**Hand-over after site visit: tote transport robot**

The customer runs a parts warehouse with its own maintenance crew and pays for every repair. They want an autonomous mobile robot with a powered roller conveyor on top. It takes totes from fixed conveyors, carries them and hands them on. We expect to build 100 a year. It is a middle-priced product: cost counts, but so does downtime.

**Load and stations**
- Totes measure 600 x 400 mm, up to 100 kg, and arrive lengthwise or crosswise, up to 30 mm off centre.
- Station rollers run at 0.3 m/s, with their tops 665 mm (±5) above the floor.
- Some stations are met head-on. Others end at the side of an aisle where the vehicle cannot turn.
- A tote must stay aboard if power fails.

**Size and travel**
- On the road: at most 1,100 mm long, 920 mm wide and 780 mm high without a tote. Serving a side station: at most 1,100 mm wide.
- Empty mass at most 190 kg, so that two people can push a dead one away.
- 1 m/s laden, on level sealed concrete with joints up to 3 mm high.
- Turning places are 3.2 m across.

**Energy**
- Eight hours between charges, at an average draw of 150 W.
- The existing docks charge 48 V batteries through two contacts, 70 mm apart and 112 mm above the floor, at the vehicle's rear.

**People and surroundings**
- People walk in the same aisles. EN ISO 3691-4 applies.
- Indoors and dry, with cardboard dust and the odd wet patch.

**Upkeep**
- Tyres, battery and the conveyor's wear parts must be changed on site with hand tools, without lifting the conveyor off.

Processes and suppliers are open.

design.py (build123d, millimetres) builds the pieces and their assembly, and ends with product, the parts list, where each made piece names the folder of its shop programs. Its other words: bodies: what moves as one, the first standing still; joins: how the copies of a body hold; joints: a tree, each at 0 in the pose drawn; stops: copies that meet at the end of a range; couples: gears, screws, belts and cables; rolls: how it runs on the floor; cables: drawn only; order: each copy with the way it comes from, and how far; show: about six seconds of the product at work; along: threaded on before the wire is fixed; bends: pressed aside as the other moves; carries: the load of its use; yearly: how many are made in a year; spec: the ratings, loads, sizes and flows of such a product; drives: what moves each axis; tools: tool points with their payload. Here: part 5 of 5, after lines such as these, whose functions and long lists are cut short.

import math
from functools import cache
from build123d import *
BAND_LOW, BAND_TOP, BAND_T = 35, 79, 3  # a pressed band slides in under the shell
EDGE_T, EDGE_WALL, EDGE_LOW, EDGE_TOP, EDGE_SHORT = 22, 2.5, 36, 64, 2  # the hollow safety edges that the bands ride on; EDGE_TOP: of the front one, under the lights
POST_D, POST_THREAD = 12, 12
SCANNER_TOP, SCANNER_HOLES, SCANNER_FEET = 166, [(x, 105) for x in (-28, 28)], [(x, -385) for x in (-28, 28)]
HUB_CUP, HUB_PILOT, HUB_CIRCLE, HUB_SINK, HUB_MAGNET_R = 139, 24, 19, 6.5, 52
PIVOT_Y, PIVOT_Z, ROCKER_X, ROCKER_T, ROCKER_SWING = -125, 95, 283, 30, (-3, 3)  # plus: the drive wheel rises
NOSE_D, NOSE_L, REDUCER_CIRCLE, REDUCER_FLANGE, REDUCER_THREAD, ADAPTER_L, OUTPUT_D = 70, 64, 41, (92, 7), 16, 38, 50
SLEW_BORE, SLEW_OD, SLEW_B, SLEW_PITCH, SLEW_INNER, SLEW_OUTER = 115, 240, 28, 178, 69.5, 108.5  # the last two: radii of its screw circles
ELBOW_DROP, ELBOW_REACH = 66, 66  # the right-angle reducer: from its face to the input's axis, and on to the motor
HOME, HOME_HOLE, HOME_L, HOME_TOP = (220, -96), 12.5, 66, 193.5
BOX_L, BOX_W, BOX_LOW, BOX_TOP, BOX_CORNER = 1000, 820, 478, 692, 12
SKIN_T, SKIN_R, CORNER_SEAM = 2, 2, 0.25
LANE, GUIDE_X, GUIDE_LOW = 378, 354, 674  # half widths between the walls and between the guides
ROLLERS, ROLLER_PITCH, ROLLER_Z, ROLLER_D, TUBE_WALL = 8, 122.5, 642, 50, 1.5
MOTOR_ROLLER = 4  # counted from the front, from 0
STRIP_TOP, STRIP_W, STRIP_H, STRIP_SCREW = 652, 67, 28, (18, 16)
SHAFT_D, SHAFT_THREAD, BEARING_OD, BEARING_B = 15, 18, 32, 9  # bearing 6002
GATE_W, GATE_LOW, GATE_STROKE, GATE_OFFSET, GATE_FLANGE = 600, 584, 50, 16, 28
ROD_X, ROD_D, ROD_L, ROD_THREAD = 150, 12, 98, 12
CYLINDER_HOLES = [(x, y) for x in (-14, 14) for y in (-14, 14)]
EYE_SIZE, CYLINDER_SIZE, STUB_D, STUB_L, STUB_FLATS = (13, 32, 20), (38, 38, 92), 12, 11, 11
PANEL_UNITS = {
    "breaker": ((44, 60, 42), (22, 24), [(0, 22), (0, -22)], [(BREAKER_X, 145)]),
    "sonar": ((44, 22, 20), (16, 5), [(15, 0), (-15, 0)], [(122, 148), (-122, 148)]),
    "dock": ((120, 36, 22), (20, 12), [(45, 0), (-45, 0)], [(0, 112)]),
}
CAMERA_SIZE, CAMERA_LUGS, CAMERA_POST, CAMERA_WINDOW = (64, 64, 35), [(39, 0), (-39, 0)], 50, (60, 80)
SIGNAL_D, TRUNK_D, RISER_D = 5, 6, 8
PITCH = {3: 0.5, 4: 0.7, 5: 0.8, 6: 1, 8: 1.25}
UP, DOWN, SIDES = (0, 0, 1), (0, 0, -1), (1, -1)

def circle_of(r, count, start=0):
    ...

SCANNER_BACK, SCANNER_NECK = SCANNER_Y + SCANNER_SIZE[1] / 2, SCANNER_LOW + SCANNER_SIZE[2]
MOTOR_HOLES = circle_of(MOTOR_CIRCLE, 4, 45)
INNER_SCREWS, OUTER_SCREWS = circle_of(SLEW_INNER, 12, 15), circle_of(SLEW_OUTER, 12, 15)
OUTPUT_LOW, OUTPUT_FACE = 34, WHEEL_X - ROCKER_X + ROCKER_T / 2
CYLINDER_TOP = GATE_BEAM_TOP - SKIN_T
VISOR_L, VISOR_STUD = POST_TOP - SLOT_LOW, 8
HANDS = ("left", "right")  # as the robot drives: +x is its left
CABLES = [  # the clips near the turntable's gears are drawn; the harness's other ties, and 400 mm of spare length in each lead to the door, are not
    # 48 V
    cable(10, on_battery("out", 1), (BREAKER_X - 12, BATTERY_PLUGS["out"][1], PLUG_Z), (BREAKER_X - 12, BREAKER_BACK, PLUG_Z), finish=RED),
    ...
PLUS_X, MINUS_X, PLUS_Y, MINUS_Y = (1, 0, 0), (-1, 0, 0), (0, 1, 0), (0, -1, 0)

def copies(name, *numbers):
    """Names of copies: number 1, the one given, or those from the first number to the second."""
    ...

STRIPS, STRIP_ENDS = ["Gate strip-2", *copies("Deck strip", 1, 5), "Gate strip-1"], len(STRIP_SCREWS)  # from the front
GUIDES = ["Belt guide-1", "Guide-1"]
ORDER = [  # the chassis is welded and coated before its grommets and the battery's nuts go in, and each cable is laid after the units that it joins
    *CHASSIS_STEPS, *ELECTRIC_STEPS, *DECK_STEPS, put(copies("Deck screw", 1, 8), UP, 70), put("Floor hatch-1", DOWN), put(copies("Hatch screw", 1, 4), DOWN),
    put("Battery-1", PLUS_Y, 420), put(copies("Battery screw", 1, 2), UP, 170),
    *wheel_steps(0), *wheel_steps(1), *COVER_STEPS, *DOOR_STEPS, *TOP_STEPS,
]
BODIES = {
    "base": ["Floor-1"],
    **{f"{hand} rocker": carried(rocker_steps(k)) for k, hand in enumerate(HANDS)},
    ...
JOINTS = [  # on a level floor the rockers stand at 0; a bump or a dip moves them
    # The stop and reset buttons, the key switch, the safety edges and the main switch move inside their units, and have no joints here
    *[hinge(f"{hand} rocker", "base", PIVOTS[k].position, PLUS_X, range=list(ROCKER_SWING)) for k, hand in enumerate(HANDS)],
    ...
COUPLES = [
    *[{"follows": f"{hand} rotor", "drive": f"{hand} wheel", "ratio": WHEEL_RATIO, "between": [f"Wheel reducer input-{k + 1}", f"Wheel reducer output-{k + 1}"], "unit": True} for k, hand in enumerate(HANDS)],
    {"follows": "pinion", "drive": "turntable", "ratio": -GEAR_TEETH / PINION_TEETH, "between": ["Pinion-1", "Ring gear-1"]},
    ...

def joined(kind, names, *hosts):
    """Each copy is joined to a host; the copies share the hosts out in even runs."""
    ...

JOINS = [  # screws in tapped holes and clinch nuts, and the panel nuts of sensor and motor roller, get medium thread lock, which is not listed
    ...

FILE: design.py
    *joined("press", copies("Bracket dowel", 1, 4), *copies("Pivot bracket", 1, 2)),
    *joined("glue", ["Plate seal-1"], "Top plate-1"),
    *joined("glue", copies("Plate magnet", 1, 6), "Top plate-1"),
    *joined("magnet", copies("Plate magnet", 1, 6), "Top skin-1"),
    *joined("press", copies("Pan nut", 1, 4) + copies("Fitting nut", 1, 8) + copies("Stud", 1, 6), "Pan-1"),
    *joined("press", copies("Stud", 7, 14), *GUIDES),
    *joined("press", copies("Well stud", 1, 12), "Pan-1", "Far housing-1"),
    *joined("press", copies("Strip nut", 1, 2 * STRIP_ENDS), *STRIPS * 2),
    *joined("press", copies("Beam nut", 1, 8), *copies("Cross beam", 1, 2) * 2),
    *joined("press", copies("Rail nut", 1, 8), "Belt rail-1", "Cable rail-1"),
    *joined("press", copies("Gate beam nut", 1, 8), *copies("Gate beam", 1, 2) * 2),
    *joined("press", copies("Liner nut", 1, 8), *copies("Gate beam", 1, 2)),
    *joined("press", copies("End nut", 1, 8), *copies("End panel", 1, 2) * 2),
    *[j for cap in ("Belt head", "End cap") for j in joined("crimp", copies(cap, 1, ROLLERS - 1), *copies("Roller tube", 1, ROLLERS - 1))],  # pressed on their knurls, then rolled in
    *joined("press", copies("Roller bearing outer ring", 1, 2 * ROLLERS - 2), *[f"{cap}-{k}" for k in range(1, ROLLERS) for cap in ("Belt head", "End cap")]),
]


# ======== Pieces

ORANGE, BLACK, DYED, LENS = "#f07f3c paint", "#333333 paint", "#333333 plastic", "#8ff5f0 plastic"
STEEL, SHEET_STEEL, SHEET_ALU, ALU = "mild steel S235", "steel DC01", "aluminium 5052-H32", "aluminium 6061-T6"


def made(material, finish, *names, **more):
    return {name: {"folder": name.lower().replace(" ", "_"), "material": material, "finish": finish, **more} for name in names}


def standard(code, *names):
    return {name: {"bought": code} for name in names}


def unit(bought, material, finish, grams, threads=()):
    return {"bought": bought, "material": material, "finish": finish, "grams": grams, **({"threads": list(threads)} if threads else {})}


def tapped(d, starts, way, depth, male=False, pitch=None):
    return [{"male": male, "d": d, "pitch": pitch or PITCH[d], "from": list(p), "to": list(Vector(p) + Vector(way) * depth)} for p in starts]


def lifted(points, z):
    return [(x, y, z) for x, y in points]


WHEEL_SERVO = "servo motor 48 V 400 W, 1.27 N m rated, 3.8 N m peak, 3000 rpm, with 1.5 N m brake and 17-bit absolute encoder"
TABLE_SERVO = "servo motor 48 V 200 W, 0.64 N m rated, 1.9 N m peak, 3000 rpm, with 1.5 N m brake and 17-bit absolute encoder"
WHEEL_REDUCER = "planetary reducer 20:1, flange output on taper roller bearings, 40 N m rated, 80 N m peak"
TABLE_REDUCER = "right-angle planetary reducer 50:1, size 60, 30 N m rated, 60 N m peak"
SLEW = "bolted crossed roller bearing 115 x 240 x 28, static 135 kN"
CASTOR = "heavy duty swivel castor 100 high, polyurethane wheel 75 x 32 on ball bearings, two hardened ball races, 200 kg"
SLIP_RING = "capsule slip ring, 2 x 10 A and 16 x 2 A, flange 80, rotor with a driving slot, a socket and its latching plug"
MOTOR_ROLLER_UNIT = "motor roller 50 x 756, 24 V 50 W brushless gear motor with Hall encoder, 3 N m rated, 7 N m peak, 10 N m spring-applied brake, PJ belt head"
CYLINDER = "electric servo cylinder 24 V 20 W, 100 N, 50 mm stroke, self-locking spindle, with encoder and end switches"
STOP = "emergency stop button 22 mm, 40 mm head, twist release, 2 NC"
BUTTON = "industrial push button 22 mm, momentary, flush, 1 NO"
KEY_SWITCH = "key switch 22 mm, two positions, key free in the off position, 1 NO and 1 NC"
FRONT_EDGE, REAR_EDGE = [f"hollow safety edge {top - EDGE_LOW} x {EDGE_T}, 3 mm to switch and 14 mm overtravel, self-adhesive, ISO 13856-2, 24 V, with its leads" for top in (EDGE_TOP, BAND_TOP)]
LAMP, BUZZER = "signal lamp 22 mm, LED, 24 V AC/DC, amber, screw terminals", "panel buzzer 22 mm, 24 V, 90 dB at 1 m, screw terminals"
INLET = "round keyed panel socket 16 mm, 2 pins, 125 V, 7 A, with screw lock"
LIGHT = "LED light strip 24 V 2 W, cyan, potted in polyurethane"
PANEL_THREADS = {name: tapped(4, lifted(size[2], 0), DOWN, 8) for name, size in PANEL_UNITS.items()}

PIECES = {
    **made("ABS", ORANGE, "Front shell", "Rear shell"),
    **made("ABS", BLACK, "Fascia"),
    **made("ABS", DYED, "Arch"),
    **made("rubber EPDM", DYED, "Front band", "Rear band", "Tail band"),
    **made("acrylic", LENS, "Right lens", "Left lens"),
    **made("rubber NR", DYED, "Tyre"),
    **made(STEEL, BLACK, "Floor", "Skirt", "Rear skirt", "Tail skirt", "Web", "Bulkhead", "Castor bridge", "Tie plate", "Splash plate", "Door post", "Scanner bracket", "Service panel",
           "Castor guard", "Unit plate", "Floor hatch"),
    **made(STEEL, ORANGE, "Belt rail", "Cable rail", "Gate"),
    **made(STEEL, "zinc steel", "Castor pad", "Cross beam"),
    **made(STEEL, "blackened steel", "Roller shaft"),
    **made(SHEET_STEEL, BLACK, "Top cover", "Top skin"),
    **made(SHEET_STEEL, ORANGE, "Wheel disc"),
    **made(SHEET_STEEL, "zinc steel", "Gate beam", "Cable duct", "Driver arm"),
    **made(SHEET_ALU, ORANGE, "Side housing", "Far housing", "End panel", "Deck strip", "Gate strip", "Pan"),
    **made(SHEET_ALU, BLACK, "Guide", "Belt guide"),
    **made(SHEET_ALU, "aluminium", "Gear guard"),
    **made(ALU, BLACK, "Top plate"),
    **made(ALU, "aluminium", "Deck", "Rocker", "Pivot bracket", "Wheel hub", "Bearing seat", "Shell post", "Fascia post"),
    **made("aluminium A356", BLACK, "Pillar"),
    **made("alloy steel 42CrMo4", "blackened steel", "Ring gear", "Pinion"),
    **made("steel C45", "ground steel", "Pivot pin"),
    **made("stainless steel 304", "bright steel", "Gate rod"),
    **made("stainless steel 304", "chrome", "Roller tube", set=True),  # polished, not plated
    **made("acetal (POM)", "black plastic", "Belt head", "End cap", "Roller sleeve", "Gate liner"),
    **made("acetal (POM)", "yellow plastic", "Stop well"),
    **made("FR4", "green plastic", "Power board"),

    "Wheel motor": unit(WHEEL_SERVO, "aluminium", "black paint", 1450),
    "Wheel motor rotor": unit(WHEEL_SERVO, "steel", "steel", 450),
    "Wheel reducer housing": unit(WHEEL_REDUCER, "steel", "steel", 1450, tapped(5, lifted(MOTOR_HOLES, -ADAPTER_L), UP, 12)),
    "Wheel reducer input": unit(WHEEL_REDUCER, "steel", "steel", 130),
    "Wheel reducer output": unit(WHEEL_REDUCER, "steel", "steel", 620, tapped(6, lifted(circle_of(HUB_CIRCLE, 6), OUTPUT_FACE), DOWN, 14)),
    "Table motor": unit(TABLE_SERVO, "aluminium", "black paint", 1100),
    "Table motor rotor": unit(TABLE_SERVO, "steel", "steel", 320),
    "Table reducer housing": unit(TABLE_REDUCER, "aluminium", "aluminium", 1500,
                                  tapped(5, lifted(MOTOR_HOLES, 0), DOWN, 12) + tapped(5, [(ELBOW_REACH, y, z - ELBOW_DROP) for y, z in MOTOR_HOLES], MINUS_X, 12)),
    "Table reducer input": unit(TABLE_REDUCER, "steel", "steel", 120),
    "Table reducer output": unit(TABLE_REDUCER, "steel", "steel", 430),
    "Pinion key": unit("parallel key DIN6885 A 5 x 5 x 25, steel C45", "steel C45", "bright steel", 4.7),
    "Slewing bearing outer ring": unit(SLEW, "bearing steel", "ground steel", 3971),
    "Slewing bearing inner ring": unit(SLEW, "bearing steel", "ground steel", 2829, tapped(8, lifted(INNER_SCREWS, 0), UP, SLEW_B)),
    "Slip ring stator": unit(SLIP_RING, "aluminium", "black paint", 170),
    "Slip ring rotor": unit(SLIP_RING, "aluminium", "aluminium", 110),
    "Slip ring plug": unit(SLIP_RING, "PA6", "black plastic", 10),
    "Castor plate": unit(CASTOR, "zinc steel", "zinc steel", 225),
    "Castor fork": unit(CASTOR, "zinc steel", "zinc steel", 370),
    "Castor wheel": unit(CASTOR, "TPU", "grey plastic", 240),
    "Pivot bush": unit("flanged sintered bush 16 x 22 x 16, flange 28 x 3", "sintered bronze", "bronze", 24),
    "Buffer": unit("rubber buffer 20 x 12, M6 stud", "rubber", "black rubber", 9, tapped(6, [(0, 0, 0)], UP, 10, male=True)),
    "Motor roller tube": unit(MOTOR_ROLLER_UNIT, "stainless steel", "chrome", 1500),
    "Motor roller stator": unit(MOTOR_ROLLER_UNIT, "steel", "steel", 2200,
                                tapped(8, [(0, 0, LANE)], DOWN, SHAFT_THREAD) + tapped(STUB_D, [(0, 0, -LANE)], DOWN, STUB_L, male=True, pitch=1)),
    "Belt": {**unit("elastic ribbed belt 3 PJ 376", "rubber", "black rubber", 10), "flexible": True},
    "Gate cylinder": unit(CYLINDER, "aluminium", "aluminium", 330, tapped(4, lifted(CYLINDER_HOLES, 0), DOWN, 10)),
    "Gate cylinder rod": unit(CYLINDER, "stainless steel", "steel", 80, tapped(6, [(0, 0, GATE_LOW - CYLINDER_TOP)], DOWN, ROD_THREAD)),
    "Battery": unit("lithium iron phosphate battery 48 V 30 Ah, slide-in case, with protection board, CAN port, switched charge port, thermistors and 80 A fuse", "aluminium", "dark blue paint", 14000),
    "Servo drive": unit("servo drive 48 V, 15 A rated, 40 A peak, CANopen, with two-channel safe torque off, encoder output, and a brake output on a supply of its own", "aluminium", "black paint", 330),
    "Safety controller": unit("modular safety controller 24 V, CANopen, with two-channel inputs for stops, edges, three scanners and three encoders, field switching, contactor and safe torque off outputs, "
                              "and two 8 A relay outputs of two force-guided contacts each", "PC", "yellow plastic", 520),
    "Contactor": unit("DC contactor 48 V 80 A, 24 V coil, with mirror contact", "PA6", "grey plastic", 280),
    "Fuse box": unit("fuse box 58 V, four ways of 30, 30, 15 and 10 A, with pre-charge relay and 47 ohm resistor", "PA6", "black plastic", 290),
    "Converter": unit("DC converter 48 V to 24 V 15 A, fused", "aluminium", "aluminium", 520),
    "Computer": unit("fanless navigation computer 24 V 25 W, with radio and inertial sensor", "aluminium", "black paint", 780),
    "Floor camera": unit("code reading camera 24 V with ring light, 60 to 120 mm working distance", "aluminium", "black paint", 190),
    "Conveyor card": unit("motor roller controller 24 V 8 A, CANopen, with two actuator outputs, two lamp outputs and six inputs", "PC", "black plastic", 260),
    "Safety scanner": unit("safety laser scanner 24 V, 275 degrees, 3 m protective field", "aluminium", "black paint", 670,
                           tapped(5, [(x, SCANNER_BACK, z) for x, z in SCANNER_HOLES], MINUS_Y, 10)),
    "Box scanner": unit("safety laser scanner 24 V 4 W, 275 degrees, 3 m protective field, switched field sets, with flange lugs", "aluminium", "black paint", 690),
    "Safety junction": unit("passive junction box 24 V 2 A for safety sensors, one trunk and three M12 sockets", "PA6", "yellow plastic", 110),
    "Light bar": unit("LED warning light bar 24 V 3 W, amber, with its lead", "PC", "#ffb000 plastic", 55),
    "Warning lamp": unit(LAMP, "PC", "#ffb000 plastic", 17, tapped(22, [(0, 0, -1)], DOWN, 13, male=True, pitch=1.5)),
    "Warning lamp nut": unit(LAMP, "PA6", "grey plastic", 2, tapped(22, [(0, 0, -SKIN_T)], DOWN, 5, pitch=1.5)),
    "Sounder": unit(BUZZER, "PC", "black plastic", 22, tapped(22, [(0, 0, -1)], DOWN, 13, male=True, pitch=1.5)),
    "Sounder nut": unit(BUZZER, "PA6", "grey plastic", 2, tapped(22, [(0, 0, -SKIN_T)], DOWN, 5, pitch=1.5)),
    "Rescue socket": unit(INLET, "zinc", "nickel", 12, tapped(16, [(0, 0, -SKIN_T)], UP, 11.5, male=True, pitch=1)),
    "Rescue socket nut": unit(INLET, "brass", "nickel", 1.4, tapped(16, [(0, 0, 0)], UP, 2, pitch=1)),
    "Aerial": unit("radio aerial 2.4 and 5 GHz, screw mount", "ABS", "black plastic", 22, tapped(4, [(0, 0, 0)], UP, 11)),
    "Main breaker": unit("main switch with 50 A circuit breaker, 60 V DC, two poles", "PA6", "black plastic", 170, PANEL_THREADS["breaker"]),
    "Sonar": unit("ultrasonic sensor 24 V, 2 m, RS-485", "PC", "black plastic", 28, PANEL_THREADS["sonar"]),
    "Dock contacts": unit("charging contact block 60 V 30 A, two poles", "PA6", "black plastic", 190, PANEL_THREADS["dock"]),
    "Home sensor": unit("inductive sensor M12, 24 V, 4 mm range", "brass", "nickel", 30, tapped(12, [(0, 0, 0)], DOWN, HOME_L, male=True, pitch=1)),
    "Photo eye": unit("laser photoelectric sensor 24 V, class 1, background suppression at 700 mm", "PC", "black plastic", 14),
    "Front safety edge": {**unit(FRONT_EDGE, "rubber EPDM", "black rubber", 330), "flexible": True},
    "Rear safety edge": {**unit(REAR_EDGE, "rubber EPDM", "black rubber", 150), "flexible": True},
    "Tail safety edge": {**unit(REAR_EDGE, "rubber EPDM", "black rubber", 130), "flexible": True},
    "Plate seal": unit("self-adhesive felt sealing strip 4 x 3, black", "felt", "black felt", 8),
    "Right light strip": unit(LIGHT, "TPU", LENS, 9),
    "Left light strip": unit(LIGHT, "TPU", LENS, 9),
    "Emergency stop body": unit(STOP, "PA6", "yellow plastic", 14, tapped(22, [(0, 0, -0.5)], DOWN, 12.5, male=True, pitch=1.5)),
    "Emergency stop head": unit(STOP, "PA6", "red plastic", 14),
    "Emergency stop nut": unit(STOP, "PA6", "grey plastic", 4, tapped(22, [(0, 0, -SKIN_T)], DOWN, 6, pitch=1.5)),
    "Emergency stop contacts": unit(STOP, "PA6", "grey plastic", 28),
    "Reset button barrel": unit(BUTTON, "PA6", "black plastic", 12, tapped(22, [(0, 0, -1)], DOWN, 13, male=True, pitch=1.5)),
    "Reset button cap": unit(BUTTON, "PC", "blue plastic", 2.5),
    "Reset button nut": unit(BUTTON, "PA6", "grey plastic", 3, tapped(22, [(0, 0, -SKIN_T)], DOWN, 5, pitch=1.5)),
    "Reset button contacts": unit(BUTTON, "PA6", "grey plastic", 19),
    "Brake release head": unit(KEY_SWITCH, "PA6", "black plastic", 12, tapped(22, [(0, 0, -1)], DOWN, 11, male=True, pitch=1.5)),
    "Brake release lock": unit(KEY_SWITCH, "brass", "nickel", 18),
    "Brake release nut": unit(KEY_SWITCH, "PA6", "grey plastic", 3, tapped(22, [(0, 0, -SKIN_T)], DOWN, 5, pitch=1.5)),
    "Brake release contacts": unit(KEY_SWITCH, "PA6", "grey plastic", 28),
    "Camera post": unit(f"female-female hexagon standoff M4 x {CAMERA_POST}, 7 across flats, zinc plated steel", "steel", "zinc steel", 14,
                        tapped(4, [(0, 0, 0)], UP, POST_THREAD) + tapped(4, [(0, 0, CAMERA_POST)], DOWN, POST_THREAD)),
    "Visor post": unit(f"male-female hexagon standoff M4 x {VISOR_L} + {VISOR_STUD}, 7 across flats, black anodised aluminium", "aluminium", "black paint", 7,
                       tapped(4, [(0, 0, 0)], DOWN, VISOR_STUD, male=True) + tapped(4, [(0, 0, VISOR_L)], DOWN, VISOR_STUD)),
    "Roller screw": unit("hex flange bolt M8 x 16, class 8.8, zinc plated, DIN 6921", "steel, class 8.8", "zinc steel", 15.9, tapped(8, [(0, 0, -2.5)], DOWN, 13.5, male=True)),
    "Deck clip": {**unit(f"nylon P-clip {SIGNAL_D} mm, 10 wide, M4, black", "PA6", "black plastic", 0.6), "flexible": True},
    "Grommet": {**unit("rubber grommet for a 20 mm hole, 20 x 15, 3 mm panel", "rubber", "black rubber", 2.2), "flexible": True},

    **standard("ISO4762 M3x8", "Board screw"),
    **standard("ISO4762 M3x16", "Eye screw"),
    **standard("ISO4762 M5x16", "Motor screw"),
    **standard("ISO4762 M5x20", "Reducer screw"),
    **standard("ISO4762 M6x20", "Deck screw"),
    **standard("ISO4762 M6x25", "Hub screw"),
    **standard("ISO4762 M8x20", "Pad screw", "Pillar head screw"),
    **standard("ISO4762 M8x25", "Bracket screw"),
    **standard("ISO4762 M8x35", "Inner ring screw", "Outer ring screw"),
    **standard("INSERT M4x6", "Arch insert"),
    **standard("ISO7380 M4x8", "Panel screw", "Guard screw", "Clip screw", "Liner screw", "Cylinder screw", "Unit screw", "Duct screw",
               "Hatch screw", "Unit plate screw", "Arm screw", "Fitting screw", "Arch screw"),
    **standard("ISO7380 M4x12", "Floor screw", "Slip ring screw"),
    **standard("ISO7380 M5x10", "Scanner screw", "Rail screw", "Strip screw", "Housing screw"),
    **standard("ISO7380 M5x12", "Door screw"),
    **standard("ISO7380 M6x10", "Battery screw"),
    **standard("ISO7380 M6x12", "Beam screw", "Gate screw"),
    **standard("ISO7380 M8x25", "Castor screw"),
    **standard("ISO10642 M4x12", "Shell screw"),
    **standard("ISO10642 M5x20", "Table reducer screw"),
    **standard("ISO10642 M8x20", "Plate screw", "Pillar foot screw"),
    **standard("ISO4017 M5x6", "Home flag"),
    **standard("ISO4026 M5x6", "Pinion set screw"),
    **standard("ISO4026 M6x10", "Pin set screw"),
    **standard("ISO10511 M4", "Stud nut", "Unit nut", "Foot nut", "Well nut"),
    **standard("ISO7040 M8", "Castor nut"),
    **standard("ISO4035 M12x1", "Sensor nut", "Motor roller nut"),
    **standard("CLINCH M4", "Liner nut", "Hatch nut", "Fitting nut"),
    **standard("CLINCH M5", "Pan nut", "Rail nut", "Gate beam nut", "Strip nut", "End nut"),
    **standard("CLINCH M6", "Deck nut", "Battery nut", "Beam nut"),
    **standard("STANDOFF M3x12", "Standoff"),
    **standard("STUD M4x12", "Stud", "Floor stud", "Well stud"),
    **standard("ISO2338 6x16", "Dowel", "Bracket dowel"),
    **standard("MAGNET 12x3", "Cover magnet", "Hub magnet", "Plate magnet"),
    **standard("BEARING 6002", "Roller bearing outer ring", "Roller bearing inner ring"),
}

product = {
    "name": "Roller conveyor top mobile robot",
    "yearly": 100,
    "pieces": PIECES,
    "bodies": BODIES,
    "joins": JOINS,
    "joints": JOINTS,
    "stops": [
        *[{"joint": f"{hand} rocker", "at": end, "between": [f"Rocker-{k + 1}", "Deck-1"]} for k, hand in enumerate(HANDS) for end in ROCKER_SWING],
        *[{"joint": f"{end} gate", "at": travel, "between": [f"Gate cylinder rod-{k + 1}", f"Gate cylinder-{k + 1}"]} for k, end in enumerate(("rear", "front")) for travel in (0, GATE_STROKE)],
    ],
    "bends": [[f"Buffer-{k + 1}", f"Rocker-{k // 2 + 1}"] for k in range(4)],  # they cushion the last 1.4 degrees of each swing
    "couples": COUPLES,
    "rolls": {"along": list(MINUS_Y), "wheels": [*[[f"{hand} wheel", f"Tyre-{k + 1}"] for k, hand in enumerate(HANDS)], *[[f"castor wheel {k}", f"Castor wheel-{k}"] for k in range(1, 5)]]},
    "drives": [
        *[{"joint": f"{hand} wheel", "by": [f"Wheel motor-{k + 1}", f"Wheel motor rotor-{k + 1}"], "rated": 24, "peak": 72, "speed": 765, "brake": True} for k, hand in enumerate(HANDS)],
        {"joint": "turntable", "by": ["Table motor-1", "Table motor rotor-1"], "rated": 130, "peak": 250, "speed": 45, "brake": True},  # its drive limits the current to these torques
        {"joint": f"roller {MOTOR_ROLLER + 1}", "by": ["Motor roller stator-1", "Motor roller tube-1"], "rated": 3, "peak": 7, "speed": 690, "brake": True},
        *[{"joint": f"{end} gate", "by": [f"Gate cylinder-{k + 1}", f"Gate cylinder rod-{k + 1}"], "rated": 100, "peak": 150, "speed": 50} for k, end in enumerate(("rear", "front"))],
    ],
    "tools": [{"on": "Deck strip-3", "at": [0, 0, STRIP_TOP], "payload_kg": 100}],  # the load rides on the rollers beside this strip
    "carries": [{"on": [*copies("Roller tube", 3, 5), "Motor roller tube-1"], "newtons": 1000}],  # a 100 kg tote on the crests of four rollers
    # Rails
    #   48 V, 25 A (60 A peak, as the drives limit their sum): battery > main breaker > fuse box > contactors 1 and 2 in series > fuse box; all 2 x 10 mm2.
    #   From there 30 A and 2 x 4 mm2 to each wheel's drive, and 15 A and 2 x 2.5 mm2 to the table's. The box's relay and resistor charge the drives before the contactors close.
    #   48 V, 8 A: fuse box, 10 A, ahead of the contactors > converter; 2 x 2.5 mm2. Charging, 20 A: dock contacts > battery; 2 x 4 mm2.
    #   The battery keeps its charge port, and so the dock contacts, dead until it sees the charger's voltage. It reports its charge on the CAN bus, and ends work with 5% left.
    #   24 V, 12 A: converter > power board, which fuses the conveyor's motors (6.3 A) and its card (1 A), the computer (2 A), the safety controller with scanners and coils (2 A),
    #   the drives' logic (2 A), their brakes (2 A), the sonars, and the lights with the sounder. 5 V and 3.3 V are made on the board.
    #   The brakes' 24 V and that of the conveyor's motors each pass a relay output of the safety controller: two monitored contacts in series.
    #   24 V, 0.6 A, from a fused hand pack: rescue socket > the key switch's NO contact > a cable of its own to each wheel motor's brake, where diodes in the plug part it from the drive's output.
    # Loads and inputs
    #   Wheel motors (10 A, 30 A peak) and table motor (5 A, 15 A peak): each its servo drive, by one orange cable with brake and encoder pairs.
    #   The drives take their logic's 24 V and CAN from the board, from drive to drive and on to the battery. Home sensor: input of the table's drive.
    #   A yellow cable from the safety controller brings each drive its safe torque off and its brake's 24 V, and takes its encoder's signal back.
    #   Motor roller with its brake (2.5 A, 5 A peak), gate cylinders (1 A): the conveyor card, a cable each.
    #   The card takes both its 24 V and CAN from the board, through the slip ring and up one pillar.
    #   Front scanner: fields to the safety controller, points to the computer. Floor camera and aerials: computer. Sonars, corner lights, rear lamps and sounder: board.
    #   The four stop buttons lie in series in two channels. They and both box scanners (24 V, field choice, two safe outputs each) meet in the junction box,
    #   and reach the safety controller by a cable and twelve slip ring ways of their own. Safety edges, reset button and the key switch's NC contact: safety controller.
    # Stops
    #   Scanner: wheels and table ramp down, at 1.5 m/s2 and 180 degrees/s2, under the safety controller's watch, then go to safe torque off; they sound a warning and go on when the field is clear.
    #   The controller picks the fields by the speeds of wheels and table. Ahead, 1.1 m at 1.2 m/s allows for tyres that skid at a friction of 0.3.
    #   The box scanners see all round, just under the conveyor. Reversing, turning on the spot and turning the table need their fields clear: for a turn, a circle of 1.4 m radius.
    #   They look over someone who lies on the floor, so the controller holds reversing to 0.1 m/s, and turning on the spot to the same at the bumper's face; the safety edges guard both.
    #   Beside a station the fields shrink to its outline; the wheels are then held to 0.1 m/s, which stops in 9 of the safety edges' 14 mm of overtravel, and the table stays in safe torque off.
    #   Stop button, safety edge, or a ramp that is missed: safe torque off, contactors open, and both relay outputs open, so that all four spring brakes close and the gates stand.
    #   They come back only after the reset button is pressed. With the key turned the contactors stay open and the robot can be pushed: the controller frees the wheels' brakes, or, if it is dead, the hand pack.
    #   Sounder, rear lamps and light bars start 2 s before each start, reverse or turn, and signal a blocked way or a fault.
    #   No gate rises, and neither table nor wheels move, while an overhang eye is covered. The middle eye tells a load; the card centres it between the inner two, and backs it off a gate before that is lowered.
    "cables": CABLES,
    "order": ORDER,
    "show": [
        {"move": {"rear gate": GATE_STROKE, "front gate": GATE_STROKE}, "seconds": 0.8},
        {"move": {"roll": 600}, "light": True, "seconds": 1.5},
        {"move": {"turntable": 90}, "seconds": 1.8},
        {"move": {"front gate": 0}, "seconds": 0.7},
        {"move": {f"roller {MOTOR_ROLLER + 1}": 900}, "seconds": 1.4, "steady": True},
    ],
    "spec": {"size": [BOX_L, BOX_W + 12, BOX_TOP], "grams": 150000, "volts": 48, "watts": 150, "run_hours": 8},
}
